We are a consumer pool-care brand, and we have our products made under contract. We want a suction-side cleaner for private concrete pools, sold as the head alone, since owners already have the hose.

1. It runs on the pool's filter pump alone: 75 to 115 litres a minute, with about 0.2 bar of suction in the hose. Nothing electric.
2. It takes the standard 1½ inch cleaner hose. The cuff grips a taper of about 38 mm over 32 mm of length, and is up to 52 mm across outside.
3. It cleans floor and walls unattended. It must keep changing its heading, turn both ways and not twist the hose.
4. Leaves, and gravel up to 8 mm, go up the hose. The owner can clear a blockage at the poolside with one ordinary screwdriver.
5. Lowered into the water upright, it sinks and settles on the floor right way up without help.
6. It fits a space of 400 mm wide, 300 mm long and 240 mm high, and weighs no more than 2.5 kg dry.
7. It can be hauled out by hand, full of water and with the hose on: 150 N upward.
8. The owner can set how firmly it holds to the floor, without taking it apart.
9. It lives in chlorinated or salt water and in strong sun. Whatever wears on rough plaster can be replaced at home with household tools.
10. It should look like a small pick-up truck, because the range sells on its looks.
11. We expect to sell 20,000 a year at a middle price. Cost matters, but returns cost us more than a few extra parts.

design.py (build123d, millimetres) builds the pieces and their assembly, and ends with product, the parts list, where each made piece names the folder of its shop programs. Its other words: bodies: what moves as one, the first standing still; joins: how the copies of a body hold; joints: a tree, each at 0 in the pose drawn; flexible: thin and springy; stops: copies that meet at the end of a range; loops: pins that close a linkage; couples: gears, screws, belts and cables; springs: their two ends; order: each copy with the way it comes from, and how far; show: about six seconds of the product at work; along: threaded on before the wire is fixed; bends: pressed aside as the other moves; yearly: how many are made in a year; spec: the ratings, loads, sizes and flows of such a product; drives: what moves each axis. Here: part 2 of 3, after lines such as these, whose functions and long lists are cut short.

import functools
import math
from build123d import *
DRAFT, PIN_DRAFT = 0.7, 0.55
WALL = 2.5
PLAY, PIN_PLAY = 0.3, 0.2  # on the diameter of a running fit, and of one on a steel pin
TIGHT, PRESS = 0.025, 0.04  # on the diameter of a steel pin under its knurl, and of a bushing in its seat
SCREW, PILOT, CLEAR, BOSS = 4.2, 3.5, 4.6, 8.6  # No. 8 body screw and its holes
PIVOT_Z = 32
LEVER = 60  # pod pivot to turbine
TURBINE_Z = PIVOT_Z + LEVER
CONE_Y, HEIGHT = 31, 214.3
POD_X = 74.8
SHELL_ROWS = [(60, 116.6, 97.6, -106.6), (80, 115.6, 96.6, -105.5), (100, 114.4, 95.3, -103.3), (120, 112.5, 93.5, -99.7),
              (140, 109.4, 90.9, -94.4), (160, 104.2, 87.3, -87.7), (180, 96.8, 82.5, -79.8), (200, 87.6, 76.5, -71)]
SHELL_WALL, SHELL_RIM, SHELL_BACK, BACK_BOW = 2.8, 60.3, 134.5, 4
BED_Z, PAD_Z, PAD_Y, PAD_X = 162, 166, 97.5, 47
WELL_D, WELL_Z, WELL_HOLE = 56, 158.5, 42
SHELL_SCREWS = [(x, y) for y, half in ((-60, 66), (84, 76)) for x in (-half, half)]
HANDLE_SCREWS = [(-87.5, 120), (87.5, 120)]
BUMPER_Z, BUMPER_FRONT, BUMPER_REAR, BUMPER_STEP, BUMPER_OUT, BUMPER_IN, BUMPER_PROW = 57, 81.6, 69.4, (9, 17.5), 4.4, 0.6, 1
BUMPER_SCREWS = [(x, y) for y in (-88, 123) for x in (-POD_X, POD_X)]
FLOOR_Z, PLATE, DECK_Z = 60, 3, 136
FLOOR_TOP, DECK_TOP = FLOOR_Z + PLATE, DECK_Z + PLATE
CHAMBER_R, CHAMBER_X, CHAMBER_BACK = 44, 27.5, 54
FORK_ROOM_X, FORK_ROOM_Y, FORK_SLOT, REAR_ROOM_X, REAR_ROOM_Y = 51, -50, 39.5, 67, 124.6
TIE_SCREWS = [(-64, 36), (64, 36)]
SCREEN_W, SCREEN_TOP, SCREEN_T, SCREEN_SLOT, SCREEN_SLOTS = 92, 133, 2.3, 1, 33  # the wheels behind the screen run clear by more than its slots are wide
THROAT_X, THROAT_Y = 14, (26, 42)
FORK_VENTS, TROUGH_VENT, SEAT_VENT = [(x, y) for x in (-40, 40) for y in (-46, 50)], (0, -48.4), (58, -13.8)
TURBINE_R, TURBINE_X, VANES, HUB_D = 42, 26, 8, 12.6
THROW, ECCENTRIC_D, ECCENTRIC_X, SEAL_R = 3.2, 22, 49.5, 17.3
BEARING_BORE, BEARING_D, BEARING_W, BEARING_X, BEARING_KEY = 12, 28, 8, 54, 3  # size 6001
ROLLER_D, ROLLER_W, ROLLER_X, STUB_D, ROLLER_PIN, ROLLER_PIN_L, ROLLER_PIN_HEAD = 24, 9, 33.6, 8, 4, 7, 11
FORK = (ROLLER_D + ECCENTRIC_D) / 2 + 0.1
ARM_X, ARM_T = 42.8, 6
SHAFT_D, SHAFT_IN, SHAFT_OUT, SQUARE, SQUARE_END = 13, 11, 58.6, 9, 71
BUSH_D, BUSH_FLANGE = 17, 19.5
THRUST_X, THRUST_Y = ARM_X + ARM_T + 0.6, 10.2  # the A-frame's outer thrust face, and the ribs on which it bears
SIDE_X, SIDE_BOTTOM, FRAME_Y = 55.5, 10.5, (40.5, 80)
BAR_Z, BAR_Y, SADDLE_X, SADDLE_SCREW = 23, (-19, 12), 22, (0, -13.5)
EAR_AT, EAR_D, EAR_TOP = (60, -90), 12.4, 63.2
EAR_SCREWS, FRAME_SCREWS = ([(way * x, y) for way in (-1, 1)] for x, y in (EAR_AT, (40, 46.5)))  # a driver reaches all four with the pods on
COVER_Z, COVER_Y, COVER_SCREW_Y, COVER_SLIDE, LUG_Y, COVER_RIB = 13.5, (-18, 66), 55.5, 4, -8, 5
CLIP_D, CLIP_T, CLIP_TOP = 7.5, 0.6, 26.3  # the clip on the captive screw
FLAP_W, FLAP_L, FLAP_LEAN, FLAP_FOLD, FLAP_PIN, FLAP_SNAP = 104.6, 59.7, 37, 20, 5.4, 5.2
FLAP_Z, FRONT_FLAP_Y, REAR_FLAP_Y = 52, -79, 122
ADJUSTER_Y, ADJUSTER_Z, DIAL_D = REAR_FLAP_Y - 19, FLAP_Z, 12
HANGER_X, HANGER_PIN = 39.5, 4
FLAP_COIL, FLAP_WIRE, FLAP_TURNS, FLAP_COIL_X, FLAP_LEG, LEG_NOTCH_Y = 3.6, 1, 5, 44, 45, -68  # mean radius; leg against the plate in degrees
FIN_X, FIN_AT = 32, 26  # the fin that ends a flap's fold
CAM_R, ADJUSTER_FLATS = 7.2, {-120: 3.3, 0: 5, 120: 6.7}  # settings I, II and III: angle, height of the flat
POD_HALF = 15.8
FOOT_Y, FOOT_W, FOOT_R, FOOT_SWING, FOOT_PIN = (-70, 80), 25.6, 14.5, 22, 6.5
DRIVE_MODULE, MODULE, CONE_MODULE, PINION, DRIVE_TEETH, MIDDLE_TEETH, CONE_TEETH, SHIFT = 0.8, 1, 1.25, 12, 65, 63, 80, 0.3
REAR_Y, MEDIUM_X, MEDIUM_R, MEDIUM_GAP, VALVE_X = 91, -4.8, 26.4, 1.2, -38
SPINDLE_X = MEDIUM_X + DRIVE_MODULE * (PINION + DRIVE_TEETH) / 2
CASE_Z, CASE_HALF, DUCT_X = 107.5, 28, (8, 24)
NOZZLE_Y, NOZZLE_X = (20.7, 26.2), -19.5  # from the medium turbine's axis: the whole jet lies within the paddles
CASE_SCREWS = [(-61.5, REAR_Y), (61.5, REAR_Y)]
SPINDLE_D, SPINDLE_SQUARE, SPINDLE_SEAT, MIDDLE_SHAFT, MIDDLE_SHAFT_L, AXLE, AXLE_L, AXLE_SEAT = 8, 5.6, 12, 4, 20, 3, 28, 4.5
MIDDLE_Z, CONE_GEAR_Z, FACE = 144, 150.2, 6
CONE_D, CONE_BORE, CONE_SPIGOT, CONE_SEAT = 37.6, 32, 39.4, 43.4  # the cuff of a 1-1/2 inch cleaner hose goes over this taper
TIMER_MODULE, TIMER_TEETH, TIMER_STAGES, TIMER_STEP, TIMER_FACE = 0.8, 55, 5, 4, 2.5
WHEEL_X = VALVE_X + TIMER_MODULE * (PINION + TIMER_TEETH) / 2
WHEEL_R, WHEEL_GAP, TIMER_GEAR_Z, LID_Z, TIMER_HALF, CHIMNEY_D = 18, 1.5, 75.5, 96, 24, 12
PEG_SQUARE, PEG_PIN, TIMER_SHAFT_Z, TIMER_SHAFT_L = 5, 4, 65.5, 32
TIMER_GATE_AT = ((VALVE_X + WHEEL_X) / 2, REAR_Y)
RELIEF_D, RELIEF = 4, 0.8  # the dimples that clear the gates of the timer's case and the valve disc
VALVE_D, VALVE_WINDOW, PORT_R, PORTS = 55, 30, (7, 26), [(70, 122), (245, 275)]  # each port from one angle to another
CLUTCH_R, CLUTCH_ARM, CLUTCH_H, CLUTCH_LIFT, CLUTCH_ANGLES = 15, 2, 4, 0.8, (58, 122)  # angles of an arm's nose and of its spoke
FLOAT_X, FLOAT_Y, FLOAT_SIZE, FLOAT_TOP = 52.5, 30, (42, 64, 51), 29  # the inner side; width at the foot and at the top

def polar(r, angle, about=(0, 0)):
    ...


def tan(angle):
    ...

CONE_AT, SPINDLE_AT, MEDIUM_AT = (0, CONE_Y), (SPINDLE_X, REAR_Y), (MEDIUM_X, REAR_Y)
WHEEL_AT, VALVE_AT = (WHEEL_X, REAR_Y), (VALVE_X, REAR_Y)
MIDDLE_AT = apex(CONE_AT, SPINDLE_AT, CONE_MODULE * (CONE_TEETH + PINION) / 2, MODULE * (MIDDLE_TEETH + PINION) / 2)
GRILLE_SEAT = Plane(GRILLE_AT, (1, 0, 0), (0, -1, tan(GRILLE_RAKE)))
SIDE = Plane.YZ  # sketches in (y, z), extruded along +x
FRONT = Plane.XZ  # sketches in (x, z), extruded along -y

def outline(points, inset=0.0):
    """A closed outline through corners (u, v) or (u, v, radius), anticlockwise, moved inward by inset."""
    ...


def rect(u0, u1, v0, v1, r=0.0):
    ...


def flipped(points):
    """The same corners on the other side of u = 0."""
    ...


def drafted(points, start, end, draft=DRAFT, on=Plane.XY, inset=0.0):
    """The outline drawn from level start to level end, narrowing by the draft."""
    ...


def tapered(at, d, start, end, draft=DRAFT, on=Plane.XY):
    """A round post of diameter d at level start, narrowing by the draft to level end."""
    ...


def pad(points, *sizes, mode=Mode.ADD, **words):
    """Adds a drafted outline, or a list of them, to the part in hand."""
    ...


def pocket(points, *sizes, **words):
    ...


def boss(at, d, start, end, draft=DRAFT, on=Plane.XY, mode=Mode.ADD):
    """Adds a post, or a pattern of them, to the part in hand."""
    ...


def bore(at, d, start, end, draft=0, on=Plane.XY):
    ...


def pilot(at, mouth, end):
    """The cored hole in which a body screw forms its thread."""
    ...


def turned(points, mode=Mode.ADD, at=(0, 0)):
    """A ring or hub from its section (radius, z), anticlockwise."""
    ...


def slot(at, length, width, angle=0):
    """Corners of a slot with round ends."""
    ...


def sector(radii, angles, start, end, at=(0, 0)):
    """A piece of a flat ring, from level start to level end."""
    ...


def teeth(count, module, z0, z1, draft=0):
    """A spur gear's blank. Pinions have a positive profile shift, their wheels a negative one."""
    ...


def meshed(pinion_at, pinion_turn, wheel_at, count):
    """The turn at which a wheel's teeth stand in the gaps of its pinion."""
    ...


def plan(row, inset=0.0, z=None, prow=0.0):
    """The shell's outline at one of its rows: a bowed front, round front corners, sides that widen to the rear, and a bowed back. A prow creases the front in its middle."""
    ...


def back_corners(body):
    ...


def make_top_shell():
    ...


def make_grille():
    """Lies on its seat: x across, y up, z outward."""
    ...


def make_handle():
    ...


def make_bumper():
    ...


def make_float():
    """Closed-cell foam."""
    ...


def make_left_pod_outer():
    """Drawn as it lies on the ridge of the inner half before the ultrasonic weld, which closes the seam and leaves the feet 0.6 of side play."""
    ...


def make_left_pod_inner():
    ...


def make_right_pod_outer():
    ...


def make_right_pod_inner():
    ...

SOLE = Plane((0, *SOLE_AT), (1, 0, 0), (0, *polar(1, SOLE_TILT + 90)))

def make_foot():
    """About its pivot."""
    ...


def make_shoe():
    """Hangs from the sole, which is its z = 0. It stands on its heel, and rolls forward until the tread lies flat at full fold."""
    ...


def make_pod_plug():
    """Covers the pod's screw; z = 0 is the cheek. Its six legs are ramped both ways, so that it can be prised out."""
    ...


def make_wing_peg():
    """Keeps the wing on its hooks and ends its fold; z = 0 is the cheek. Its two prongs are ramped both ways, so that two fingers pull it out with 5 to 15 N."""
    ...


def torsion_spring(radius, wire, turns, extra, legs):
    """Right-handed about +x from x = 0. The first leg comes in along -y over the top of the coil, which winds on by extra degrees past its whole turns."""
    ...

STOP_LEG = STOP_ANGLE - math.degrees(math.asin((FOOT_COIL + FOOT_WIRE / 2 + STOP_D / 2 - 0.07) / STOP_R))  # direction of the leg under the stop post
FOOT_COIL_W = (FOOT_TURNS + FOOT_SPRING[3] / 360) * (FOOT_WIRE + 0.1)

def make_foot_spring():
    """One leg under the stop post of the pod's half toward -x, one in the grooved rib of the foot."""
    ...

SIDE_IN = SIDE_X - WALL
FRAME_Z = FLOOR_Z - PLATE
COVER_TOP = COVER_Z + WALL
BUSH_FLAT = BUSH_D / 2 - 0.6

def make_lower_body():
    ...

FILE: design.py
def throat(inset):
    """The duct from the mouth under the cover up to the nozzle."""
    return Solid.make_loft([Pos(0, 0, z) * outline(rect(-x, x, *ys, 5), inset) for z, x, ys in ((COVER_Z, 25, (17, 42.5)), (FLOOR_Z - 0.2, THROAT_X, THROAT_Y))], True)


def make_access_cover():
    with BuildPart() as cover:
        pad(rect(-SIDE_IN, SIDE_IN, *COVER_Y, 3), COVER_Z, COVER_TOP, 0)
        pad(rect(-SIDE_X, SIDE_X, LUG_Y - 3, LUG_Y + 3), COVER_Z, COVER_TOP, 0)
        add(throat(-2.3))
        add(throat(0), mode=Mode.SUBTRACT)
        bore((0, TURBINE_Z), 2 * CHAMBER_R, -30, 30, 0, SIDE)
        # Ribs that lead the water to the mouth
        pad([slot((way * x, y), 26, 2, way * angle) for way in (-1, 1) for x, y, angle in ((38, 2, -50), (22, -2, -62), (39, 56, 35))], COVER_Z, COVER_Z - COVER_RIB, 1.5)
        bore((0, COVER_SCREW_Y), CLEAR, COVER_Z, COVER_TOP)
    return cover.part


FLAP_RAMP, FLAP_TOE, FLAP_CURL_R, TAIL_BEND = 25, 12.6, 7, 40  # the toe rises like a ski to the height of the cover's ribs, so that a ridge lifts the rear flap
FLAP_CURL = 90 - FLAP_LEAN + FLAP_RAMP
TAIL_RISE = math.radians(90 - FLAP_LEAN - TAIL_BEND)
FLAP_TAIL = (BUMPER_Z - FLAP_Z - WALL / 2 * math.cos(TAIL_RISE)) / math.sin(TAIL_RISE)  # it ends against the bumper's underside


def flap_line(side):
    """The flap's section at side from its middle, from the tail to the curled toe, as (y, z, radius)."""
    knee = (side, -FLAP_L + side * tan(FLAP_CURL / 2))
    return [polar(side, TAIL_BEND, polar(FLAP_TAIL, 90 + TAIL_BEND)), (side, side * tan(TAIL_BEND / 2), 4 + side),
            (*knee, FLAP_CURL_R - side), polar(FLAP_TOE - side * tan(FLAP_CURL / 2), FLAP_CURL - 90, knee)]


def make_flap():
    """Hangs along -z from its pivot; +y is its inner side. Its tail is the stop when shut."""
    half = WALL / 2
    seat = (FLAP_COIL + FLAP_WIRE / 2) / math.cos(math.radians(FLAP_LEG)) + half
    opened = math.radians(FLAP_LEAN + FLAP_FOLD)
    tip = (FLOOR_Z - FLAP_Z + FIN_AT * math.cos(opened)) / math.sin(opened)  # meets the plate above
    fin = [(half - 0.1, -FIN_AT - 12), (tip, -FIN_AT - 3), (tip, -FIN_AT), (half - 0.1, -FIN_AT + 12)]
    with BuildPart() as flap:
        pad(flap_line(-half) + flap_line(half)[::-1], -FLAP_W / 2, FLAP_W / 2, 0, SIDE)
        for way in (-1, 1):
            pocket(rect(way * (FLAP_COIL_X - 1.5), way * FLAP_W, -seat, FLAP_TAIL), -5, FLAP_TAIL, 0, FRONT)
            boss((0, 0), FLAP_PIN, way * (FLAP_COIL_X - 9), way * SIDE_X, 0, SIDE)
            # Seat of the spring's leg with a lip that keeps it there, and the fin that ends the fold
            pad([(half, -seat - 4.2), (half + 3.7, -seat - 3.9), (half + 3.7, -seat - 3.7), (half, -seat)], way * (FLAP_COIL_X - 2), way * (FLAP_COIL_X + 0.7), 0, SIDE)
            pad([(half, -seat - 4.2), (half + 3.7, -seat - 3.9), (half + 4.9, -seat - 2.4), (half + 2.2, -seat - 0.1), (half, -seat)], way * (FLAP_COIL_X + 0.7), way * (FLAP_COIL_X + 2.2), 0, SIDE)
            add(drafted(fin, -FLAP_W, FLAP_W, 0, SIDE) & drafted(rect(way * FIN_X - 1, way * FIN_X + 1, -FLAP_L, 0), 0, -tip - 1, PIN_DRAFT, FRONT))
    return flap.part


CAM_LEG = math.degrees(math.asin((FLAP_COIL + ADJUSTER_FLATS[0] + FLAP_WIRE / 2) / (REAR_FLAP_Y - ADJUSTER_Y)))  # fall of the rear spring's leg toward the cam
FLAP_LEG_UP = FLAP_LEAN + FLAP_LEG - 90  # rise of the leg that lies on the flap
FRONT_SPRING = (FLAP_COIL, FLAP_WIRE, FLAP_TURNS, 180 + FLAP_LEG_UP, (11, 16))
REAR_SPRING = (FLAP_COIL, FLAP_WIRE, FLAP_TURNS - 1, 180 + FLAP_LEG_UP + CAM_LEG, (11, 22))


def make_front_flap_spring():
    return torsion_spring(*FRONT_SPRING)


def make_rear_flap_spring():
    """A turn fewer than the front one, and so stiffer."""
    return torsion_spring(*REAR_SPRING)


def make_flap_adjuster():
    """A flush dial with a cam of three flats, along x as it sits in the left wall. A flat screwdriver turns it over the top of the pod."""
    with BuildPart() as dial:
        boss((0, 0), 2 * CAM_R + 0.1, SIDE_IN - 1.7, SIDE_IN - 0.2, 0, SIDE)
        boss((0, 0), DIAL_D, SIDE_IN - 0.2, SIDE_X, 0, SIDE)
        with BuildSketch(SIDE.offset(SIDE_IN - 1.7)):
            Circle(CAM_R)
            for angle, height in ADJUSTER_FLATS.items():
                with Locations(Location(polar(height + 3, angle + CAM_LEG - 90), angle + CAM_LEG)):
                    Rectangle(16, 6, mode=Mode.SUBTRACT)
        extrude(amount=-4.6, taper=0.6)
        bore([polar(4.8, angle + CAM_LEG - 90) for angle in (72, 158)], 2.4, SIDE_IN - 6.3, SIDE_IN - 2, 1, SIDE)
        boss((0, 0), 6.2, SIDE_IN - 6, HANGER_X + 0.2, DRAFT, SIDE)
        boss((0, 0), HANGER_PIN, HANGER_X + 0.2, HANGER_X - WALL - 0.3, 0, SIDE)
        pocket(rect(-0.8, 0.8, -DIAL_D, 4.6), SIDE_X, SIDE_X - 2.3, 0, SIDE)
        bore((0, 0), 4.2, SIDE_X, SIDE_IN - 6, 1, SIDE)
        bore((0, 0), 2.8, SIDE_IN - 6, HANGER_X + 2, 0, SIDE)
    return dial.part


def make_a_frame():
    """The left one, about the pod pivot, with its fork upward. Its flat foot meets the cross bar at 4.5 degrees, so it stands up for assembly."""
    arm = [(11.5, -8.5, 8), (33, 38, 20), (FORK + 10.5, LEVER + 10.5, 9.5), (FORK - 10.5, LEVER + 10.5, 9.2), (FORK - 7.5, 43.5, 6)]
    frame, window = arm + flipped(arm), [(0, 15, 1.5), (10, 35, 1.5), (-10, 35, 1.5)]
    web, back = ARM_X + 3, ARM_X + ARM_T
    with BuildPart() as fork:
        pad(frame, web, ARM_X, DRAFT, SIDE)
        pad(frame, web, back, DRAFT, SIDE)
        pocket(frame, back, web, DRAFT, SIDE, 2.3)
        pad(window, web, back, DRAFT, SIDE, -2.3)
        pocket(window, web, back, -DRAFT, SIDE)
        pocket(window, web, ARM_X, -DRAFT, SIDE)
        for y in (-FORK, FORK):
            boss((y, LEVER), STUB_D, ARM_X, ROLLER_X - 0.2, PIN_DRAFT, SIDE)
            bore((y, LEVER), ROLLER_PIN - TIGHT, ROLLER_X - 1, ROLLER_X + ROLLER_PIN_L + 0.3, 0, SIDE)
            bore((y, LEVER), 4.4, web, ARM_X, DRAFT, SIDE)
        boss((0, 0), SHAFT_D + 0.4, ARM_X, SHAFT_IN, 0.55, SIDE)
        boss((0, 0), SHAFT_D + 3, web, THRUST_X, DRAFT, SIDE)
        pad(rect(-THRUST_Y - 3.8, THRUST_Y + 3.8, -1.6, 1.6), web, THRUST_X, DRAFT, SIDE)
        boss((0, 0), SHAFT_D, back, SHAFT_OUT, PIN_DRAFT, SIDE)
        pad(rect(-SQUARE / 2, SQUARE / 2, -SQUARE / 2, SQUARE / 2, 1.4), SHAFT_OUT, SQUARE_END, PIN_DRAFT, SIDE)
        bore((0, 0), 8, SHAFT_IN, back + 1, 0.55, SIDE)
        bore((0, 0), 4, SQUARE_END, back, PIN_DRAFT, SIDE)
    return fork.part


def make_fork_roller():
    r, hole, w = ROLLER_D / 2, STUB_D / 2 + PLAY / 2, ROLLER_W / 2
    side = [(hole, w), (hole + 1.9, w), (hole + 2, 1.3), (r - 2.5, 1.3), (r - 2.4, w), (r - 0.06, w, 0.5)]
    with BuildPart() as roller:
        turned([(p[0], -p[1], *p[2:]) for p in side] + [(r, 0)] + side[::-1])
    return roller.part


ROLLER_PIN_SECTION = [(0, -ROLLER_PIN_L), (ROLLER_PIN / 2 - 0.4, -ROLLER_PIN_L), (ROLLER_PIN / 2, 0.7 - ROLLER_PIN_L), (ROLLER_PIN / 2, 0), (ROLLER_PIN_HEAD / 2, 0), (ROLLER_PIN_HEAD / 2, 1.4), (0, 1.4)]


def make_roller_pin():
    with BuildPart() as pin:
        turned(ROLLER_PIN_SECTION)
    return pin.part


def make_a_frame_bushing():
    """Its flange lies on z = 0, the outside of the lower body; the flats keep it from turning."""
    hole, inner = SHAFT_D / 2 + PLAY / 2, THRUST_X + 0.2 - SIDE_X
    with BuildPart() as bush:
        turned([(hole + 0.4, inner), (BUSH_D / 2 - 0.5, inner), (BUSH_D / 2, inner + 0.8), (BUSH_D / 2, 0), (BUSH_FLANGE / 2, 0), (BUSH_FLANGE / 2, 2.2), (BUSH_D / 2, 2.2),
                (BUSH_D / 2, 3.2), (hole, 3.2), (hole, inner + 0.4)])
        for way in (-1, 1):
            pocket(rect(-8, 8, way * BUSH_FLAT, way * 12), 0, inner - 1, -0.5)
    return bush.part


def half_saddle():
    """Half a sleeve over the inner ends of both A-frames, with an ear for the screw; z = 0 is the split."""
    hole = SHAFT_D / 2 + PLAY / 2
    with BuildSketch(SIDE) as section:
        Circle(PIVOT_Z - BAR_Z)
        Rectangle(23, 2 * WALL)
        Circle(hole, mode=Mode.SUBTRACT)
        split(bisect_by=Plane.XZ, keep=Keep.BOTTOM)
    add(extrude(SIDE * section.sketch_local, SADDLE_X, both=True, mode=Mode.PRIVATE) & drafted(rect(-SADDLE_X, SADDLE_X, -20, 20), 0, 12))
    pad(rect(-7, 7, SADDLE_SCREW[1] - 6, -9, 2), 0, WALL, 0)
    bore(SADDLE_SCREW, CLEAR, 0, WALL)


def make_saddle_base():
    """Lies open side down here."""
    with BuildPart() as base:
        half_saddle()
        for x in (-16, 16):
            pocket(rect(x - 2.1, x + 2.1, 9.3, 12), 0, WALL, 0)
    return base.part


def make_saddle_cap():
    """Two lugs key it in the base, and two ribs space the shaft ends."""
    with BuildPart() as cap:
        half_saddle()
        for way in (-1, 1):
            pad(rect(way * 16 - 1.9, way * 16 + 1.9, 9.5, 11.5), 0, -WALL, 0)
            pad(rect(way * (SHAFT_IN - 2.3), way * (SHAFT_IN - 0.3), -4.5, 4.5), 7.2, 3)
    return cap.part


def make_main_turbine():
    """Along x, with the left eccentric up and the right one down."""
    inner, end = TURBINE_X - WALL, BEARING_X + BEARING_W
    with BuildPart() as turbine:
        for way in (-1, 1):
            disc = [(0, inner - 0.7), (TURBINE_R, inner + 0.3), (TURBINE_R, TURBINE_X), (0, TURBINE_X)]
            add(Rot(0, 90 * way, 0) * Solid.revolve(Face(FRONT.location * outline(disc)), 360, Axis.Z))
            # This ring runs close to the chamber's wall, so that little water comes in round the eccentric
            add(tapered((0, 0), 2 * SEAL_R + 1.6, way * TURBINE_X, way * (CHAMBER_X - 0.6), 5, SIDE) - tapered((0, 0), 2 * SEAL_R - 1.6, way * TURBINE_X, way * CHAMBER_X, -5, SIDE))
            boss((0, way * THROW), ECCENTRIC_D + 0.22, way * TURBINE_X, way * ECCENTRIC_X, PIN_DRAFT, SIDE)
            along = (way * ECCENTRIC_X, way * TURBINE_X)
            crescent = tapered((0, way * THROW), ECCENTRIC_D - 3.8, *along, PIN_DRAFT, SIDE) - tapered((0, 0), 13.4, *along, -PIN_DRAFT, SIDE)
            add(crescent & drafted(rect(-12, 12, -way * 0.7, way * 20), *along, PIN_DRAFT, SIDE), mode=Mode.SUBTRACT)
            boss((0, 0), 13.35, way * ECCENTRIC_X, way * BEARING_X, 1.2, SIDE)
            boss((0, 0), BEARING_BORE + 0.04, way * BEARING_X, way * (end - 0.6), 0, SIDE)
            boss((0, 0), BEARING_BORE + 0.04, way * (end - 0.6), way * end, 30, SIDE)
        boss((0, 0), HUB_D, -inner, inner, 0, SIDE)
        vane = drafted([(-1.4, 4), (1.4, 4), (0.9, TURBINE_R - 0.5, 0.8), (-0.9, TURBINE_R - 0.5, 0.8)], -inner - 1, inner + 1, 0, SIDE)
        add([Rot(360 * k / VANES, 0, 0) * vane for k in range(VANES)])
        for way in (-1, 1):
            bore((0, 0), 9, way * end, way * 1.3, PIN_DRAFT, SIDE)
    return turbine.part



SCREEN_GROOVE = (REAR_ROOM_Y - 0.3, REAR_ROOM_Y + SCREEN_T + 0.7)
MIDDLE_DRAFT = 0.55


def casing(level, outside):
    """The walls that stand on a middle body's plate, whose inner face is at level: turbine chamber, fork rooms, bearing seats and the rear room."""
    way = math.copysign(1, level - TURBINE_Z)
    rooms = dict(start=TURBINE_Z, end=level, draft=MIDDLE_DRAFT)
    drum = lambda r, x0, x1: tapered((0, TURBINE_Z), 2 * r, x0, x1, 0, SIDE)
    trough = lambda r, x0, x1: drum(r, -70, 70) & drafted(rect(x0, x1, -20, 20), TURBINE_Z, TURBINE_Z + way * 20, MIDDLE_DRAFT)
    seat_end, seat_half, post = BEARING_X + BEARING_W, BEARING_D / 2 + 3.5, SCREEN_W / 2 + 2.5
    rim = [(FORK_ROOM_X + WALL, FORK_ROOM_Y - WALL), (FORK_ROOM_X + WALL, -seat_half), (seat_end + 3.5, -seat_half), (seat_end + 3.5, seat_half), (FORK_ROOM_X + WALL, seat_half),
           (FORK_ROOM_X + WALL, CHAMBER_BACK), (REAR_ROOM_X + WALL, CHAMBER_BACK), (REAR_ROOM_X + WALL, REAR_ROOM_Y + WALL), (post, REAR_ROOM_Y + WALL), (post, SCREEN_GROOVE[1] + 1.8)]
    rear = [(REAR_ROOM_X, CHAMBER_BACK + WALL), (REAR_ROOM_X, REAR_ROOM_Y), (post, REAR_ROOM_Y), (post, SCREEN_GROOVE[0] - 1.8), (post - 6, SCREEN_GROOVE[0] - 1.8), (post - 6, 140)]
    pad(rim + flipped(rim), TURBINE_Z, level, -MIDDLE_DRAFT)
    if way < 0:
        add(drum(CHAMBER_R + 2.7, -40, 40) & drafted(rect(-CHAMBER_X - 2.3, CHAMBER_X + 2.3, -60, 60), FLOOR_Z, 40, MIDDLE_DRAFT))
    chamber = (drum(CHAMBER_R, -40, 40) + drafted(rect(-40, 40, 0, 70), TURBINE_Z, level, 0)) & drafted(rect(-CHAMBER_X, CHAMBER_X, -60, CHAMBER_BACK), TURBINE_Z, TURBINE_Z + way * 50, MIDDLE_DRAFT)
    cuts = [chamber, drafted(rear + flipped(rear), **rooms), drafted(rect(-SCREEN_W / 2 - 0.8, SCREEN_W / 2 + 0.8, *SCREEN_GROOVE), **rooms),
            drum(ECCENTRIC_D / 2 + THROW + 1, -CHAMBER_X - 4, CHAMBER_X + 4), trough(10.5, -seat_end - 0.8, seat_end + 0.8)]
    cuts.append(drafted(rect(-SCREEN_W / 2 - 0.8, SCREEN_W / 2 + 0.8, *SCREEN_GROOVE), TURBINE_Z, TURBINE_Z + way * 3, 15, inset=-0.7))
    # Cored from the plate's side, so that the walls stay even; holes through both bodies let the air out of the lower cores
    cuts.append(tapered(TROUGH_VENT, 2.4, TURBINE_Z, TURBINE_Z + way * (WALL + 0.2), 0))
    core = dict(start=outside, end=TURBINE_Z + way * WALL, draft=MIDDLE_DRAFT)
    cuts.append(drafted(rect(-CHAMBER_X - 0.1, CHAMBER_X + 0.1, FORK_ROOM_Y - 0.4, -14), **core) - drum(CHAMBER_R + 2.7, -40, 40))
    for side in (-1, 1):
        cuts += [drafted(rect(side * (CHAMBER_X + WALL), side * FORK_ROOM_X, FORK_ROOM_Y, CHAMBER_BACK), **rooms),
                 trough(BEARING_D / 2 + 0.05, side * (BEARING_X - 0.17), side * (seat_end + 0.17)),
                 drafted(rect(side * (BEARING_X - 0.1), side * (seat_end + 0.1), 0, BEARING_D / 2 + 1.7), TURBINE_Z, TURBINE_Z + way * (BEARING_KEY / 2 + 0.05), 0),
                 tapered((side * SEAT_VENT[0], SEAT_VENT[1]), 2.4, TURBINE_Z, TURBINE_Z + way * 12, -MIDDLE_DRAFT),
                 drafted(rect(side * (BEARING_X - 0.3), side * (seat_end + 1.3), WALL - seat_half, seat_half - WALL), outside, TURBINE_Z + way * 10, MIDDLE_DRAFT) - drum(BEARING_D / 2 + WALL, -70, 70)]
    add(cuts, mode=Mode.SUBTRACT)


def make_lower_middle_body():
    both = (-1, 1)
    with BuildPart() as body:
        add(Solid.extrude(Face(plan(SHELL_ROWS[0], SHELL_WALL + 0.6, FLOOR_Z)), (0, 0, PLATE)))
        fillet(back_corners(body), 3)
        casing(FLOOR_TOP, FLOOR_Z)
        pocket([rect(-THROAT_X, THROAT_X, *THROAT_Y), *[rect(way * (CHAMBER_X + 3.6), way * (FORK_ROOM_X - 0.8), -FORK_SLOT, FORK_SLOT, 2) for way in both]], FLOOR_Z, FLOOR_TOP, 0)
        pocket(rect(-THROAT_X - 4.4, THROAT_X + 4.4, THROAT_Y[0] - 4.2, 50), FLOOR_Z, 45, -MIDDLE_DRAFT)
        # Tongues close the notches of the flap pins, and the notch under the steering duct
        pad([rect(way * (SIDE_IN + 0.1), way * SIDE_X, y - FLAP_SNAP / 2, y + FLAP_SNAP / 2) for way in both for y in (FRONT_FLAP_Y, REAR_FLAP_Y)], FLOOR_Z, FLAP_Z + FLAP_PIN / 2 + 0.15)
        pad(rect(DUCT_X[0] - 2, DUCT_X[1] + 2, CHAMBER_BACK, CHAMBER_BACK + WALL), TURBINE_Z, CASE_Z - 0.2, MIDDLE_DRAFT)
        # Hanger of the flap adjuster
        pad(rect(HANGER_X - WALL, HANGER_X, ADJUSTER_Y - 5, ADJUSTER_Y + 5), FLOOR_Z, ADJUSTER_Z - 2)
        r = HANGER_PIN / 2 + PLAY / 2
        pocket([(ADJUSTER_Y - r - 0.1, ADJUSTER_Z - 3), (ADJUSTER_Y + r + 0.1, ADJUSTER_Z - 3), (ADJUSTER_Y + r, ADJUSTER_Z + r, r - 0.05), (ADJUSTER_Y - r, ADJUSTER_Z + r, r - 0.05)],
               HANGER_X - 4, HANGER_X + 1, 0, SIDE)
        boss(EAR_SCREWS, EAR_D + 4.6, FLOOR_TOP, EAR_TOP + WALL)
        boss(EAR_SCREWS, BOSS, EAR_TOP, EAR_TOP + 14)
        bore(EAR_SCREWS, EAR_D + PLAY, FLOOR_Z, EAR_TOP)
        pilot(EAR_SCREWS, EAR_TOP, EAR_TOP + 14)
        boss(BUMPER_SCREWS + FRAME_SCREWS, BOSS, FLOOR_TOP, FLOOR_TOP + 11)
        pad([rect(x, math.copysign(REAR_ROOM_X + 1, x), y - 2.5, y + 2.5) for x, y in BUMPER_SCREWS if y > 0], FLOOR_TOP, FLOOR_TOP + 11)
        pilot(BUMPER_SCREWS + FRAME_SCREWS, FLOOR_Z, FLOOR_TOP + 11)
        boss(TIE_SCREWS, 11, FLOOR_TOP, TURBINE_Z, MIDDLE_DRAFT)
        bore(TIE_SCREWS, CLEAR + 0.6, TURBINE_Z, FLOOR_Z, MIDDLE_DRAFT)
        bore(TIE_SCREWS, 7.2, TURBINE_Z, TURBINE_Z - 2)
        # Fence in which the timer stands
        pad([*[rect(x - 5, x + 5, REAR_Y + way * (TIMER_HALF + 2.4), REAR_Y + way * (TIMER_HALF + 4)) for x in (VALVE_X + 6, WHEEL_X + 10) for way in both],
             *[rect(x + way * 2.4, x + way * 3.9, REAR_Y - 4, REAR_Y + 4) for x, way in zip((VALVE_X - TIMER_HALF, TIMER_END), both)]], FLOOR_TOP, FLOOR_TOP + 2.5, 0)
        bore(TIMER_GATE_AT, RELIEF_D, FLOOR_TOP, FLOOR_TOP - RELIEF, 10)
    return body.part

def make_upper_middle_body():
    w, length, _ = FLOAT_SIZE
    with BuildPart() as body:
        pad(rect(-84, 84, -68, SCREEN_GROOVE[1] + 2.6, 6), DECK_Z, DECK_TOP, 0)
        pad(rect(-FLOAT_X - w - 3, FLOAT_X + w + 3, FLOAT_Y - 16, FLOAT_Y + 16, 3), DECK_Z, DECK_TOP, 0)
        casing(DECK_Z, DECK_TOP)
        # The fork rooms let their air out into the shell, and so through its vents
        bore(FORK_VENTS, 3.5, DECK_Z, DECK_TOP)
        pocket(rect(DUCT_X[0] - 2.2, DUCT_X[1] + 2.2, CHAMBER_BACK - 2, CHAMBER_BACK + 5), DECK_Z, TURBINE_Z, -MIDDLE_DRAFT)
        # Seats of the steering train
        boss(CONE_AT, CONE_SEAT + 4.4, DECK_TOP, CONE_SEAT_Z, MIDDLE_DRAFT)
        bore(CONE_AT, CONE_SEAT, DECK_TOP - 0.5, CONE_GEAR_Z, -PIN_DRAFT)
        bore(CONE_AT, CONE_SPIGOT - 3, DECK_Z - 3, DECK_TOP)
        boss(SPINDLE_AT, SPINDLE_SEAT + 4.6, DECK_TOP, SPINDLE_SEAT_Z, 0)
        bore(SPINDLE_AT, SPINDLE_SEAT, DECK_Z, SPINDLE_SEAT_Z, -PIN_DRAFT)
        boss(MIDDLE_AT, 9, DECK_TOP, MIDDLE_Z - 0.2)
        bore(MIDDLE_AT, MIDDLE_SHAFT - TIGHT, DECK_Z + 1, MIDDLE_Z)
        bore(MEDIUM_AT, AXLE + 0.1, DECK_Z, DECK_Z + 2)
        # Two lugs close the steering nozzles above the paddles
        pad([rect(MEDIUM_X + NOZZLE_X - 1.5, MEDIUM_X + NOZZLE_X + 1.5, REAR_Y + way * NOZZLE_Y[0], REAR_Y + way * NOZZLE_Y[1]) for way in (-1, 1)], DECK_Z, PADDLE_TOP)
        boss(CASE_SCREWS, BOSS, DECK_TOP, DECK_TOP + 11)
        pilot(CASE_SCREWS, DECK_Z, DECK_TOP + 11)
        # Sockets for the shell's bosses
        boss(SHELL_SCREWS, BOSS + 4.4, DECK_TOP, DECK_TOP + 2, 0)
        bore(SHELL_SCREWS, BOSS + 0.4, DECK_TOP, DECK_TOP + 2)
        bore(SHELL_SCREWS, CLEAR, DECK_Z, DECK_TOP)
        # Towers for the long screws, with spigots into the lower middle body
        boss(TIE_SCREWS, 10, DECK_Z, TURBINE_Z, MIDDLE_DRAFT)
        boss(TIE_SCREWS, 7, TURBINE_Z, TURBINE_Z - 1.8, 0)
        pilot(TIE_SCREWS, TURBINE_Z - 2, TURBINE_Z + 16)
        bore(TIE_SCREWS, 5.4, DECK_TOP, TURBINE_Z + 16, MIDDLE_DRAFT)
        # Fences round the floats
        pad([fence for side in (-1, 1) for way in (-1, 1) for fence in (rect(side * (FLOAT_X + 16), side * (FLOAT_X + 28), FLOAT_Y + way * (length / 2 + 0.2), FLOAT_Y + way * (length / 2 + 2.2)),
             rect(side * (FLOAT_X + w / 2 + way * (w / 2 + 0.2)), side * (FLOAT_X + w / 2 + way * (w / 2 + 2.2)), FLOAT_Y - 12, FLOAT_Y + 12))], DECK_TOP, DECK_TOP + 6)
    return body.part


def make_rear_screen():
    """Lies flat here: y is its height. Its upper edge is bevelled to find the groove of the upper middle body."""
    height = DECK_Z - FLOOR_TOP - 0.4
    with BuildPart() as screen:
        with BuildSketch():
            Rectangle(SCREEN_W, height)
            with GridLocations(2.5, 17.2, SCREEN_SLOTS, 4):
                Rectangle(SCREEN_SLOT, 14.6, mode=Mode.SUBTRACT)
        extrude(amount=SCREEN_T)
        chamfer(screen.faces().sort_by(Axis.Y)[-1].edges().filter_by(Axis.X), 0.7)
    return screen.part



CASE_FLOOR, CASE_DRAFT = CASE_Z + WALL, 0.9
DRIVE_Z = DECK_Z - 6.5
PADDLE_TOP = DRIVE_Z - 3.2
AXLE_Z = DECK_Z + 1.5 - AXLE_L
CONE_SEAT_Z, SPINDLE_SEAT_Z = CONE_GEAR_Z - 2.2, DECK_TOP + 2
CHIMNEY_AT = SPINDLE_AT
TIMER_END = SPINDLE_X + 8.5


def make_cone_gear():
    """The hose cone with its gear; z = 0 is the floor."""
    foot, top = CONE_GEAR_Z, CONE_GEAR_Z + FACE
    root = CONE_MODULE * CONE_TEETH / 2 - 4.6
    with BuildPart() as cone:
        teeth(CONE_TEETH, CONE_MODULE, foot, top, 0.8)
        bore((0, 0), 2 * root, top, foot + WALL, 2)
        turned([(CONE_BORE / 2 + 1.4, DECK_TOP), (CONE_SPIGOT / 2 - 0.5, DECK_TOP), (CONE_SPIGOT / 2 - 0.1, DECK_TOP + 0.8), (CONE_SPIGOT / 2, foot), (CONE_D / 2 + 1.4, foot + WALL),
                (CONE_D / 2, HEIGHT - 2.5), (CONE_BORE / 2 + 0.7, HEIGHT), (CONE_BORE / 2, HEIGHT)])
        # Thrust ring under the shell's well
        turned([(WELL_HOLE / 2 + 2, foot + 1), (WELL_HOLE / 2 + 4, foot + 1), (WELL_HOLE / 2 + 3.8, WELL_Z - 0.3), (WELL_HOLE / 2 + 2.2, WELL_Z - 0.3)])
        turned([(0, DECK_TOP), (CONE_BORE / 2 + 1.4, DECK_TOP), (CONE_BORE / 2, HEIGHT), (0, HEIGHT)], Mode.SUBTRACT)
    return cone.part


def make_cone_bushing():
    """z = 0 is the underside of its flange. It is pressed into its tapered seat, so that the cone has the play of its spigot alone."""
    hole, depth = CONE_SPIGOT / 2 + PLAY / 2, CONE_SEAT_Z - DECK_TOP + 0.3
    seat = lambda z: (CONE_SEAT + PRESS) / 2 + (z + depth + 0.2) * tan(PIN_DRAFT)
    with BuildPart() as bush:
        turned([(hole - 0.11, -depth), (seat(-depth) - 0.5, -depth), (seat(0.8 - depth), 0.8 - depth), (seat(0), 0), (CONE_SEAT / 2 + 2, 0), (CONE_SEAT / 2 + 2, 2), (hole + 0.5, 2), (hole, 1.5)])
    return bush.part


def make_intermediate_gear():
    """The shell's load bed keeps it on its shaft."""
    top, hub, rim = CONE_GEAR_Z + FACE - 0.1 - MIDDLE_Z, BED_Z - SHELL_WALL - 0.3 - MIDDLE_Z, MODULE * MIDDLE_TEETH / 2 - 4
    with BuildPart() as gear:
        teeth(MIDDLE_TEETH, MODULE, 0, 4.2)
        turned([(9.8, 2.5), (rim - 0.2, 2.5), (rim, 5), (9.6, 5)], Mode.SUBTRACT)
        teeth(PINION, CONE_MODULE, 4.2, top)
        turned([(3.7, 0), (7.6, 0), (7.4, 1.7), (5.1, 1.9), (5, 7), (3.8, 7)], Mode.SUBTRACT)
        boss((0, 0), 7.6, top, hub, 0)
        bore((0, 0), MIDDLE_SHAFT + PIN_PLAY / 2, hub, 0, -PIN_DRAFT)
    return gear.part


SPINDLE_Z, SPINDLE_H = SPINDLE_SEAT_Z + 1.7, 6.5


def make_spindle_gear():
    half = SPINDLE_SQUARE / 2 + 0.03
    with BuildPart() as gear:
        teeth(PINION, MODULE, 0, SPINDLE_H)
        pocket(rect(-half, half, -half, half, 1), 0, SPINDLE_H - 1.5, 0.5)
        bore((0, 0), 3.2, 0, SPINDLE_H)
    return gear.part


def make_spindle_bushing():
    """z = 0 is the underside of its flange. It is pressed into its tapered seat, and reaches down into the dish of the drive gear."""
    hole, r, foot, deck = SPINDLE_D / 2 + PLAY / 2, (SPINDLE_SEAT + PRESS) / 2, DRIVE_Z + WALL + 0.4 - SPINDLE_SEAT_Z, DECK_Z - SPINDLE_SEAT_Z
    with BuildPart() as bush:
        turned([(hole + 0.3, foot), (r - 0.4, foot), (r, deck), (r - deck * tan(PIN_DRAFT), 0), (r + 1.3, 0), (r + 1.3, 1.5), (hole - 0.07, 1.5), (hole + 0.03, foot + 0.3)])
    return bush.part


def make_drive_gear():
    """The wheel that the medium turbine drives, with the spindle."""
    half, shoulder = SPINDLE_SQUARE / 2, SPINDLE_Z - DRIVE_Z
    with BuildPart() as gear:
        teeth(DRIVE_TEETH, DRIVE_MODULE, 0, 5)
        bore((0, 0), DRIVE_MODULE * DRIVE_TEETH - 8, 5, WALL, 2)
        boss((0, 0), SPINDLE_D + 2.4, WALL, WALL + 0.2, 0)
        boss((0, 0), SPINDLE_D + 0.08, WALL, shoulder, PIN_DRAFT)
        pad(rect(-half, half, -half, half, 1), shoulder, shoulder + SPINDLE_H - 1.5, 0.5)
        bore((0, 0), 2.4, shoulder + SPINDLE_H - 1.5, 9, PIN_DRAFT)
        bore((0, 0), 4, 0, 9, 1)
    return gear.part


def water_wheel(radius, paddles, foot, hub, top, thickness):
    """Straight paddles from foot to top, hanging from a disc so that nothing lies over the floor to trap grit. The hub begins on the axle's post."""
    boss((0, 0), 2 * radius, top, top + thickness, 0)
    add([Rot(0, 0, 360 * k / paddles) * drafted(rect(2.5, radius - 0.1, -thickness / 2, thickness / 2), top, foot, 0.6) for k in range(paddles)])
    bore((0, 0), 9.6, foot, hub, 1)
    boss((0, 0), 8, top, hub, 0.6)


def make_medium_turbine():
    """It runs both ways. Its long bore lets the rim dip by 0.4, with 1.2 free all round; z = 0 is the case's floor."""
    top, end = PADDLE_TOP - CASE_FLOOR, DECK_Z - 0.3 - CASE_FLOOR
    with BuildPart() as wheel:
        water_wheel(MEDIUM_R, 12, WHEEL_GAP, AXLE_Z + AXLE_SEAT + 0.2 - CASE_FLOOR, top, 1.6)
        teeth(PINION, DRIVE_MODULE, top + 1.6, end)
        bore((0, 0), AXLE + PIN_PLAY / 2, end, 0, -PIN_DRAFT)
    return wheel.part


def case_outline():
    y0, y1 = REAR_Y - CASE_HALF, REAR_Y + CASE_HALF
    right = SPINDLE_X + CASE_HALF
    return [(-right, y0, 6), (DUCT_X[0], y0), (DUCT_X[0], CHAMBER_BACK), (DUCT_X[1], CHAMBER_BACK), (DUCT_X[1], y0), (right, y0, CASE_HALF - 1), (right, y1, CASE_HALF - 1), (-right, y1, 6)]


def make_turbine_case():
    """Each port in its floor has a room and a nozzle of its own, on opposite sides of the medium turbine; the duct leads to the main chamber."""
    with BuildPart() as case:
        pad(case_outline(), DECK_Z, CASE_Z, CASE_DRAFT, inset=-2)
        for x, y in CASE_SCREWS:
            pad(rect(math.copysign(45, x), x + math.copysign(4.7, x), y - 6, y + 6, 4), DECK_Z, DECK_Z - PLATE, 0)
            bore((x, y), CLEAR, DECK_Z - PLATE, DECK_Z)
        pocket(case_outline(), DECK_Z, CASE_FLOOR, CASE_DRAFT)
        pocket(rect(*DUCT_X, CHAMBER_BACK - 5, CHAMBER_BACK + 2), DECK_Z, CASE_FLOOR, CASE_DRAFT)
        pocket(rect(0, 40, CHAMBER_BACK - 5, CHAMBER_BACK), DECK_Z, CASE_Z, -MIDDLE_DRAFT)
        inside = 2 * (MEDIUM_R + MEDIUM_GAP)
        shield = tapered(MEDIUM_AT, inside + 4.2, CASE_FLOOR, DECK_Z, CASE_DRAFT) - tapered(MEDIUM_AT, inside, CASE_FLOOR, DECK_Z, -CASE_DRAFT)
        add(shield & drafted(rect(-60, MEDIUM_X, REAR_Y - NOZZLE_Y[0], REAR_Y + NOZZLE_Y[0]), CASE_FLOOR, DECK_Z, PIN_DRAFT))
        pad(rect(-SPINDLE_X - CASE_HALF - 1, MEDIUM_X - inside / 2 - 1, REAR_Y - 1.1, REAR_Y + 1.1), CASE_FLOOR, DECK_Z, CASE_DRAFT)
        # A cheek on the wall opposite each end of the shield turns the jet onto the paddles
        cheek = [(NOZZLE_X - 6, CASE_HALF + 0.5), (NOZZLE_X - 2, NOZZLE_Y[1]), (NOZZLE_X + 5, NOZZLE_Y[1]), (NOZZLE_X + 5, CASE_HALF + 0.5)]
        pad([[(MEDIUM_X + x, REAR_Y + way * y) for x, y in cheek[::way]] for way in (-1, 1)], CASE_FLOOR, DECK_Z, PIN_DRAFT)
        boss(MEDIUM_AT, 7.4, CASE_FLOOR, AXLE_Z + AXLE_SEAT, DRAFT)
        bore(MEDIUM_AT, AXLE - TIGHT, AXLE_Z, AXLE_Z + AXLE_SEAT)
        add([sector(PORT_R, angles, CASE_Z, CASE_FLOOR, VALVE_AT) for angles in PORTS], mode=Mode.SUBTRACT)
        bore(VALVE_AT, RELIEF_D, CASE_Z, CASE_Z + RELIEF, 10)
        bore(CHIMNEY_AT, CHIMNEY_D - 1.8, CASE_Z, CASE_FLOOR)
    return case.part


# Timer

TIMER_FLOOR = FLOOR_TOP + 2
TIMER_OUTLINE = rect(VALVE_X - TIMER_HALF, TIMER_END, REAR_Y - TIMER_HALF, REAR_Y + TIMER_HALF, 21)
VALVE_Z = LID_Z + 2.5
TIMER_POSTS = [(WHEEL_AT, TIMER_SHAFT_Z + AXLE_SEAT), (VALVE_AT, TIMER_GEAR_Z - 0.1)]
OUTPUT_Z = TIMER_GEAR_Z + (TIMER_STAGES - 1) * TIMER_STEP


def timer_jet(reach):
    """The hole that aims a jet at the timer wheel's paddles, low enough to sweep the floor."""
    return tapered((WHEEL_X + WHEEL_R - 3.5, TIMER_FLOOR + 4.3), 5, -REAR_Y - TIMER_HALF + 1.5, -REAR_Y - TIMER_HALF - reach, 0, FRONT)


def make_timer_case():
    with BuildPart() as case:
        pad(TIMER_OUTLINE, LID_Z, FLOOR_TOP, MIDDLE_DRAFT, inset=-2.5)
        pocket(TIMER_OUTLINE, LID_Z - 2.5, TIMER_FLOOR, MIDDLE_DRAFT, inset=-0.3)
        pocket(TIMER_OUTLINE, LID_Z, LID_Z - 2.5, 1, inset=-0.9)
        for at, top in TIMER_POSTS:
            boss(at, 7, TIMER_FLOOR, top)
            bore(at, AXLE - TIGHT, TIMER_SHAFT_Z, top)
        add(timer_jet(5), mode=Mode.SUBTRACT)
    return case.part


def make_timer_lid():
    """Its chimney draws the timer's water off the floor at 0.7 m/s, grit and all, into the turbine case; the gears lie above that stream.
    Chimney and posts bear on that case and keep the lid on."""
    with BuildPart() as lid:
        pad(TIMER_OUTLINE, LID_Z, LID_Z + 2, 0, inset=-2.5)
        pad(TIMER_OUTLINE, LID_Z, LID_Z - 2.3, 1, inset=-0.75)
        pocket(TIMER_OUTLINE, LID_Z - 2.3, LID_Z, 1, inset=0.8)
        boss(WHEEL_AT, 7, LID_Z, OUTPUT_Z + TIMER_STEP + 0.1, 0)
        boss(WHEEL_AT, 7, LID_Z + 2, LID_Z + 3.4, 0)
        bore(WHEEL_AT, AXLE + 0.1, OUTPUT_Z, TIMER_SHAFT_Z + TIMER_SHAFT_L + 0.15)
        bore(VALVE_AT, 7 + PLAY, LID_Z, LID_Z + 2)
        boss(CHIMNEY_AT, CHIMNEY_D + 0.3, LID_Z + 2, CASE_Z)
        boss(CHIMNEY_AT, CHIMNEY_D, LID_Z, TIMER_FLOOR + 2, PIN_DRAFT)
        boss(CHIMNEY_AT, CHIMNEY_D - 2, CASE_Z, CASE_FLOOR - 1, 0)
        boss(CHIMNEY_AT, CHIMNEY_D - 2, CASE_FLOOR - 1, CASE_FLOOR, 25)
        bore(CHIMNEY_AT, 8.2, TIMER_FLOOR + 2, CASE_FLOOR, PIN_DRAFT)
        boss([(VALVE_X + 29, REAR_Y + way * 18) for way in (-1, 1)], 3.6, LID_Z + 2, CASE_Z)
        bore((WHEEL_X + 20, REAR_Y + 14), 1.5, LID_Z, LID_Z + 2)  # lets the air out
    return lid.part


def make_timer_wheel():
    """z = 0 is the case's floor."""
    top = TIMER_GEAR_Z - WHEEL_GAP - TIMER_FLOOR
    with BuildPart() as wheel:
        water_wheel(WHEEL_R, 10, WHEEL_GAP, TIMER_POSTS[0][1] + 0.2 - TIMER_FLOOR, top - 1.4, 1.4)
        teeth(PINION, TIMER_MODULE, top, TIMER_GEAR_Z + TIMER_STEP - 0.1 - TIMER_FLOOR)
        bore((0, 0), AXLE + PIN_PLAY, 0, 30)
    return wheel.part


def make_timer_gear():
    """Its play lets the rim dip by 0.6, and the next wheel is 1.5 away."""
    with BuildPart() as gear:
        teeth(TIMER_TEETH, TIMER_MODULE, 0, TIMER_FACE)
        teeth(PINION, TIMER_MODULE, TIMER_FACE, 2 * TIMER_STEP - 0.1)
        bore((0, 0), AXLE + PIN_PLAY, 0, 2 * TIMER_STEP)
    return gear.part


def make_timer_output_gear():
    """Its square drives the valve ring, and the pin above that centres the disc."""
    half, shoulder = PEG_SQUARE / 2, VALVE_Z - OUTPUT_Z
    with BuildPart() as gear:
        teeth(TIMER_TEETH, TIMER_MODULE, 0, TIMER_FACE)
        boss((0, 0), 9.4, TIMER_FACE, LID_Z - 0.2 - OUTPUT_Z, 0)
        boss((0, 0), 7.05, TIMER_FACE, shoulder, PIN_DRAFT)
        pad(rect(-half, half, -half, half, 0.8), shoulder, shoulder + CLUTCH_H - 0.2, 0.5)
        boss((0, 0), PEG_PIN, shoulder + CLUTCH_H - 0.2, shoulder + CLUTCH_H + 2.5, 0)
        bore((0, 0), AXLE + PIN_PLAY, 0, shoulder - 0.7)
        bore((0, 0), 1.8, shoulder + CLUTCH_H + 2.5, 0, PIN_DRAFT)
    return gear.part


CLUTCH_LAND = CLUTCH_R + 0.6  # inner face of the disc's lugs
CLUTCH_TIP = CLUTCH_LAND + CLUTCH_LIFT


def make_valve_ring():
    """Carries the valve disc and drives it through two spring arms, whose noses slip out of the disc's lugs if it jams."""
    half, (nose, spoke) = PEG_SQUARE / 2 + 0.05, CLUTCH_ANGLES
    with BuildPart() as ring:
        for turn in (0, 180):
            add(sector((CLUTCH_R - CLUTCH_ARM, CLUTCH_R), (nose + turn - 8, spoke + turn + 5), 0, CLUTCH_H))
            add(Rot(0, 0, spoke + turn) * drafted(rect(3, CLUTCH_R - 0.5, -1.5, 1.5), 0, CLUTCH_H, 0))
            add(Rot(0, 0, nose + turn) * drafted([(CLUTCH_TIP - 1.8, -2), (CLUTCH_TIP, -0.2), (CLUTCH_TIP, 0.2), (CLUTCH_TIP - 1.8, 2)], 0, CLUTCH_H, 0))
        boss((0, 0), 10, 0, CLUTCH_H, 0)
        pocket(rect(-half, half, -half, half, 0.8), 0, CLUTCH_H, 0.5)
    return ring.part


def make_valve_disc():
    """Its notch passes the two ports in turn, with a pause between. It slides on its pin, and the suction draws it up against them; z = 0 is the ring's underside."""
    top, back = CASE_Z - PLAY - VALVE_Z, CLUTCH_TIP + 2
    flank = [(back, 4), (CLUTCH_LAND + 1.2, 4), (CLUTCH_LAND, 2.8), (CLUTCH_LAND, CLUTCH_LIFT + 0.25), (CLUTCH_TIP + 0.1, 0.15)]
    with BuildPart() as disc:
        boss((0, 0), VALVE_D, top - 2, top, 0)
        boss((0, 0), 8.5, top - 2, CLUTCH_H, 0)
        bore((0, 0), PEG_PIN + PLAY, CLUTCH_H, top - 1.9)
        add([Rot(0, 0, CLUTCH_ANGLES[0] + turn) * drafted(flank + [(u, -v) for u, v in flank[::-1]], top - 2, 1, 0.5) for turn in (0, 180)])
        add(sector((PORT_R[0], VALVE_D), (-VALVE_WINDOW / 2, VALVE_WINDOW / 2), top - 2, top), mode=Mode.SUBTRACT)
    return disc.part


# Bought parts, all of stainless steel or plastic

def tapping_screw(d, length):
    head, height = 1.9 * d, 0.83 * d
    with BuildPart() as screw:
        turned([(0, -length), (0.1 * d, -length), (d / 2, 0.8 * d - length), (d / 2, 0), (head / 2, 0), (head / 2, height, 0.34 * d), (0, height)])
        for angle in (0, 90):
            pocket(slot((0, 0), d, 0.22 * d, angle), height, height * 0.4, 0)
    return screw.part


def make_pod_screw():
    """No. 10 x 1 inch, with a hexagon head for a 1/4 inch socket."""
    with BuildPart() as screw:
        turned([(0, -25), (0.5, -25), (2.4, -21.2), (2.4, 0), (4.4, 0), (4.4, 0.8), (0, 0.8)])
        with BuildSketch(Plane.XY.offset(0.8)):
            RegularPolygon(6.35 / 2, 6, major_radius=False)
        extrude(amount=3)
    return screw.part


def washer(hole, d, thickness):
    with BuildPart() as ring:
        turned(rect(hole / 2, d / 2, 0, thickness))
    return ring.part


def dowel(d, length):
    with BuildPart() as pin:
        Cylinder(d / 2, length, align=(Align.CENTER, Align.CENTER, Align.MIN))
        chamfer(pin.edges().filter_by(GeomType.CIRCLE), d / 10)
    return pin.part


def make_bearing_outer_ring():
    """With its balls and cage, and the key that lies in the seat."""
    with BuildPart() as ring:
        turned([(8.6, 0.8), (11, 0.8), (11, 0), (BEARING_D / 2, 0), (BEARING_D / 2, BEARING_W), (11, BEARING_W), (11, BEARING_W - 0.8), (8.6, BEARING_W - 0.8)])
        pad(rect(-BEARING_KEY / 2, BEARING_KEY / 2, 13, BEARING_D / 2 + 1.5), 0, BEARING_W, 0)
    return ring.part


def make_bearing_inner_ring():
    return washer(BEARING_BORE, 17.1, BEARING_W)


# Where the copies sit

LEFT, RIGHT = Rot(0, 0, 0), Rot(0, 0, 180)
UPWARD = Rot(180, 0, 0)  # a screw driven from below
SIDES = {"left": 1, "right": -1}
FEET = [(side, end, (way * POD_X, y, PIVOT_Z)) for side, way in SIDES.items() for end, y in zip(("front", "rear"), FOOT_Y)]
ROLLERS = [(way, y) for way in SIDES.values() for y in (-FORK, FORK)]
SPINDLE_TURN = meshed(MEDIUM_AT, 0, SPINDLE_AT, DRIVE_TEETH)
MIDDLE_TURN = meshed(SPINDLE_AT, SPINDLE_TURN, MIDDLE_AT, MIDDLE_TEETH)
CONE_TURN = meshed(MIDDLE_AT, MIDDLE_TURN, CONE_AT, CONE_TEETH)
TIMER_AXES = [(WHEEL_AT, VALVE_AT)[k % 2] for k in range(TIMER_STAGES + 1)]
TIMER_TURNS = [0]
for pinion_at, wheel_at in zip(TIMER_AXES, TIMER_AXES[1:]):
    TIMER_TURNS.append(meshed(pinion_at, TIMER_TURNS[-1], wheel_at, TIMER_TEETH))
FOOT_SPRING_AT = Pos(-FOOT_COIL_W / 2, 0, 0) * Rot(STOP_LEG, 0, 0)
FLAP_SPRING_AT = Pos(FLAP_COIL_X, 0, FLAP_Z) * Rot(180 - FLAP_LEG_UP, 0, 0)
FRONT_SPRING_AT, REAR_SPRING_AT = Pos(0, FRONT_FLAP_Y, 0) * RIGHT * FLAP_SPRING_AT, Pos(0, REAR_FLAP_Y, 0) * FLAP_SPRING_AT


def outward(way, x, y, z):
    """A round piece at x on the left or right side, with its z pointing outward."""
    return Pos(way * x, y, z) * Rot(0, 90 * way, 0)


def spring_tips(place, radius, wire, turns, extra, legs):
    """The tips of a torsion spring's first and last leg."""
    last = polar(legs[1], 180 + extra, polar(radius, 90 + extra))
    return [list((place * Pos(*p)).position) for p in ((0, legs[0], radius), ((wire + 0.1) * (turns + extra / 360), *last))]


if __name__ == "__main__":
    screw, short_screw, long_screw, small_screw = tapping_screw(SCREW, 16), tapping_screw(SCREW, 13), tapping_screw(SCREW, 45), tapping_screw(2.9, 9.5)
    foam, flap, a_frame, roller, roller_pin, bushing = make_float(), make_flap(), make_a_frame(), make_fork_roller(), make_roller_pin(), make_a_frame_bushing()
    foot, shoe, foot_spring, plug, peg, pod_screw = make_foot(), make_shoe(), make_foot_spring(), make_pod_plug(), make_wing_peg(), make_pod_screw()
    outer_ring, inner_ring, timer_gear, timer_shaft, pod_washer = make_bearing_outer_ring(), make_bearing_inner_ring(), make_timer_gear(), dowel(AXLE, TIMER_SHAFT_L), washer(5.3, 10, 1)
    small_washer = washer(4.3, 9, 0.8)
    assembly = Compound(children=[
        Location() * make_top_shell(),  # Top shell-1
        Location() * make_handle(),  # Handle-1
        *[Pos(*at, PAD_Z - SHELL_WALL) * UPWARD * small_washer for at in HANDLE_SCREWS],  # Handle washer
        *[Pos(*at, PAD_Z - SHELL_WALL - 0.8) * UPWARD * screw for at in HANDLE_SCREWS],  # Handle screw
        GRILLE_SEAT.location * make_grille(),  # Grille-1
        *[Pos(0, FLOAT_Y, DECK_TOP) * side * Pos(FLOAT_X, 0, 0) * foam for side in (LEFT, RIGHT)],  # Float
        Location() * make_upper_middle_body(),  # Upper middle body-1
        *[Pos(*at, DECK_Z) * UPWARD * screw for at in SHELL_SCREWS],  # Shell screw
        Pos(*CONE_AT, CONE_SEAT_Z) * make_cone_bushing(),  # Cone bushing-1
        Pos(*CONE_AT, 0) * Rot(0, 0, CONE_TURN) * make_cone_gear(),  # Cone gear-1
        Pos(*MIDDLE_AT, DECK_Z + 1) * dowel(MIDDLE_SHAFT, MIDDLE_SHAFT_L),  # Intermediate shaft-1
        Pos(*MIDDLE_AT, MIDDLE_Z) * Rot(0, 0, MIDDLE_TURN) * make_intermediate_gear(),  # Intermediate gear-1
        Pos(*SPINDLE_AT, SPINDLE_SEAT_Z) * make_spindle_bushing(),  # Spindle bushing-1
        Pos(*SPINDLE_AT, SPINDLE_Z) * Rot(0, 0, SPINDLE_TURN) * make_spindle_gear(),  # Spindle gear-1
        Pos(*SPINDLE_AT, SPINDLE_Z + SPINDLE_H) * small_screw,  # Spindle screw-1
        Pos(*SPINDLE_AT, DRIVE_Z) * Rot(0, 0, SPINDLE_TURN) * make_drive_gear(),  # Drive gear-1
        Location() * make_turbine_case(),  # Turbine case-1
        Pos(*MEDIUM_AT, AXLE_Z) * dowel(AXLE, AXLE_L),  # Turbine axle-1
        Pos(*MEDIUM_AT, CASE_FLOOR) * make_medium_turbine(),  # Medium turbine-1
        *[Pos(*at, DECK_Z - PLATE) * UPWARD * screw for at in CASE_SCREWS],  # Case screw
        Location() * make_timer_case(),  # Timer case-1
        *[Pos(*at, TIMER_SHAFT_Z) * timer_shaft for at, _ in TIMER_POSTS],  # Timer shaft
        Pos(*WHEEL_AT, TIMER_FLOOR) * make_timer_wheel(),  # Timer wheel-1
        *[Pos(*TIMER_AXES[k], TIMER_GEAR_Z + (k - 1) * TIMER_STEP) * Rot(0, 0, TIMER_TURNS[k]) * timer_gear for k in range(1, TIMER_STAGES)],  # Timer gear
        Pos(*VALVE_AT, OUTPUT_Z) * Rot(0, 0, TIMER_TURNS[-1]) * make_timer_output_gear(),  # Timer output gear-1
        Location() * make_timer_lid(),  # Timer lid-1
        Pos(*VALVE_AT, VALVE_Z) * Rot(0, 0, TIMER_TURNS[-1] + 90) * make_valve_ring(),  # Valve ring-1
        Pos(*VALVE_AT, VALVE_Z) * Rot(0, 0, TIMER_TURNS[-1] + 90) * make_valve_disc(),  # Valve disc-1
        Pos(0, 0, TURBINE_Z) * make_main_turbine(),  # Main turbine-1
        *[outward(way, BEARING_X, 0, TURBINE_Z) * outer_ring for way in (1, -1)],  # Bearing outer ring
        *[outward(way, BEARING_X, 0, TURBINE_Z) * inner_ring for way in (1, -1)],  # Bearing inner ring
        Pos(0, sum(SCREEN_GROOVE) / 2 + SCREEN_T / 2, (DECK_Z + FLOOR_TOP) / 2 - 0.2) * Rot(90, 0, 0) * make_rear_screen(),  # Rear screen-1
        Location() * make_lower_middle_body(),  # Lower middle body-1
        *[Pos(*at, FLOOR_Z) * UPWARD * long_screw for at in TIE_SCREWS],  # Long screw
        Location() * make_bumper(),  # Bumper-1
        *[Pos(*at, BUMPER_Z + 1.2) * UPWARD * short_screw for at in BUMPER_SCREWS],  # Bumper screw
        Location() * make_lower_body(),  # Lower body-1
        *[Pos(*at, z) * UPWARD * screw for places, z in ((EAR_SCREWS, EAR_TOP - WALL), (FRAME_SCREWS, FRAME_Z)) for at in places],  # Body screw
        Pos(0, 0, PIVOT_Z) * Rot(0, 180, 0) * make_saddle_base(),  # Saddle base-1
        Pos(0, 0, PIVOT_Z) * make_saddle_cap(),  # Saddle cap-1
        Pos(*SADDLE_SCREW, PIVOT_Z + WALL) * small_washer,  # Saddle washer-1
        Pos(*SADDLE_SCREW, PIVOT_Z + WALL + 0.8) * screw,  # Saddle screw-1
        *[Pos(0, 0, PIVOT_Z) * side * a_frame for side in (LEFT, RIGHT)],  # A-frame
        *[outward(way, ROLLER_X + ROLLER_W / 2, y, TURBINE_Z) * roller for way, y in ROLLERS],  # Fork roller
        *[outward(-way, 0.2 - ROLLER_X, y, TURBINE_Z) * roller_pin for way, y in ROLLERS],  # Roller pin
        *[side * Pos(SIDE_X, 0, PIVOT_Z) * SIDE.location * bushing for side in (LEFT, RIGHT)],  # A-frame bushing
        Pos(0, FRONT_FLAP_Y, FLAP_Z) * Rot(FLAP_LEAN, 0, 0) * flap,  # Flap-1
        Pos(0, REAR_FLAP_Y, FLAP_Z) * RIGHT * Rot(FLAP_LEAN, 0, 0) * flap,  # Flap-2
        FRONT_SPRING_AT * make_front_flap_spring(),  # Front flap spring-1
        REAR_SPRING_AT * make_rear_flap_spring(),  # Rear flap spring-1
        Pos(0, ADJUSTER_Y, ADJUSTER_Z) * make_flap_adjuster(),  # Flap adjuster-1
        Location() * make_access_cover(),  # Access cover-1
        Pos(0, COVER_SCREW_Y, CLIP_TOP - CLIP_T) * washer(SCREW - 0.04, CLIP_D, CLIP_T),  # Cover clip-1
        Pos(0, COVER_SCREW_Y, COVER_Z) * UPWARD * tapping_screw(SCREW, 22),  # Cover screw-1
        Pos(POD_X, 0, 0) * make_left_pod_outer(),  # Left pod outer-1
        Pos(POD_X, 0, 0) * make_left_pod_inner(),  # Left pod inner-1
        Pos(-POD_X, 0, 0) * make_right_pod_outer(),  # Right pod outer-1
        Pos(-POD_X, 0, 0) * make_right_pod_inner(),  # Right pod inner-1
        *[Pos(*at) * foot for _, _, at in FEET],  # Foot
        *[Pos(*at) * SOLE.location * shoe for _, _, at in FEET],  # Shoe
        *[Pos(*at) * FOOT_SPRING_AT * foot_spring for _, _, at in FEET],  # Foot spring
        *[outward(way, POD_X, 0, PIVOT_Z) * pod_washer for way in (1, -1)],  # Pod washer
        *[outward(way, POD_X + 1, 0, PIVOT_Z) * pod_screw for way in (1, -1)],  # Pod screw
        *[outward(way, POD_X + POD_HALF, 0, PIVOT_Z) * plug for way in (1, -1)],  # Pod plug
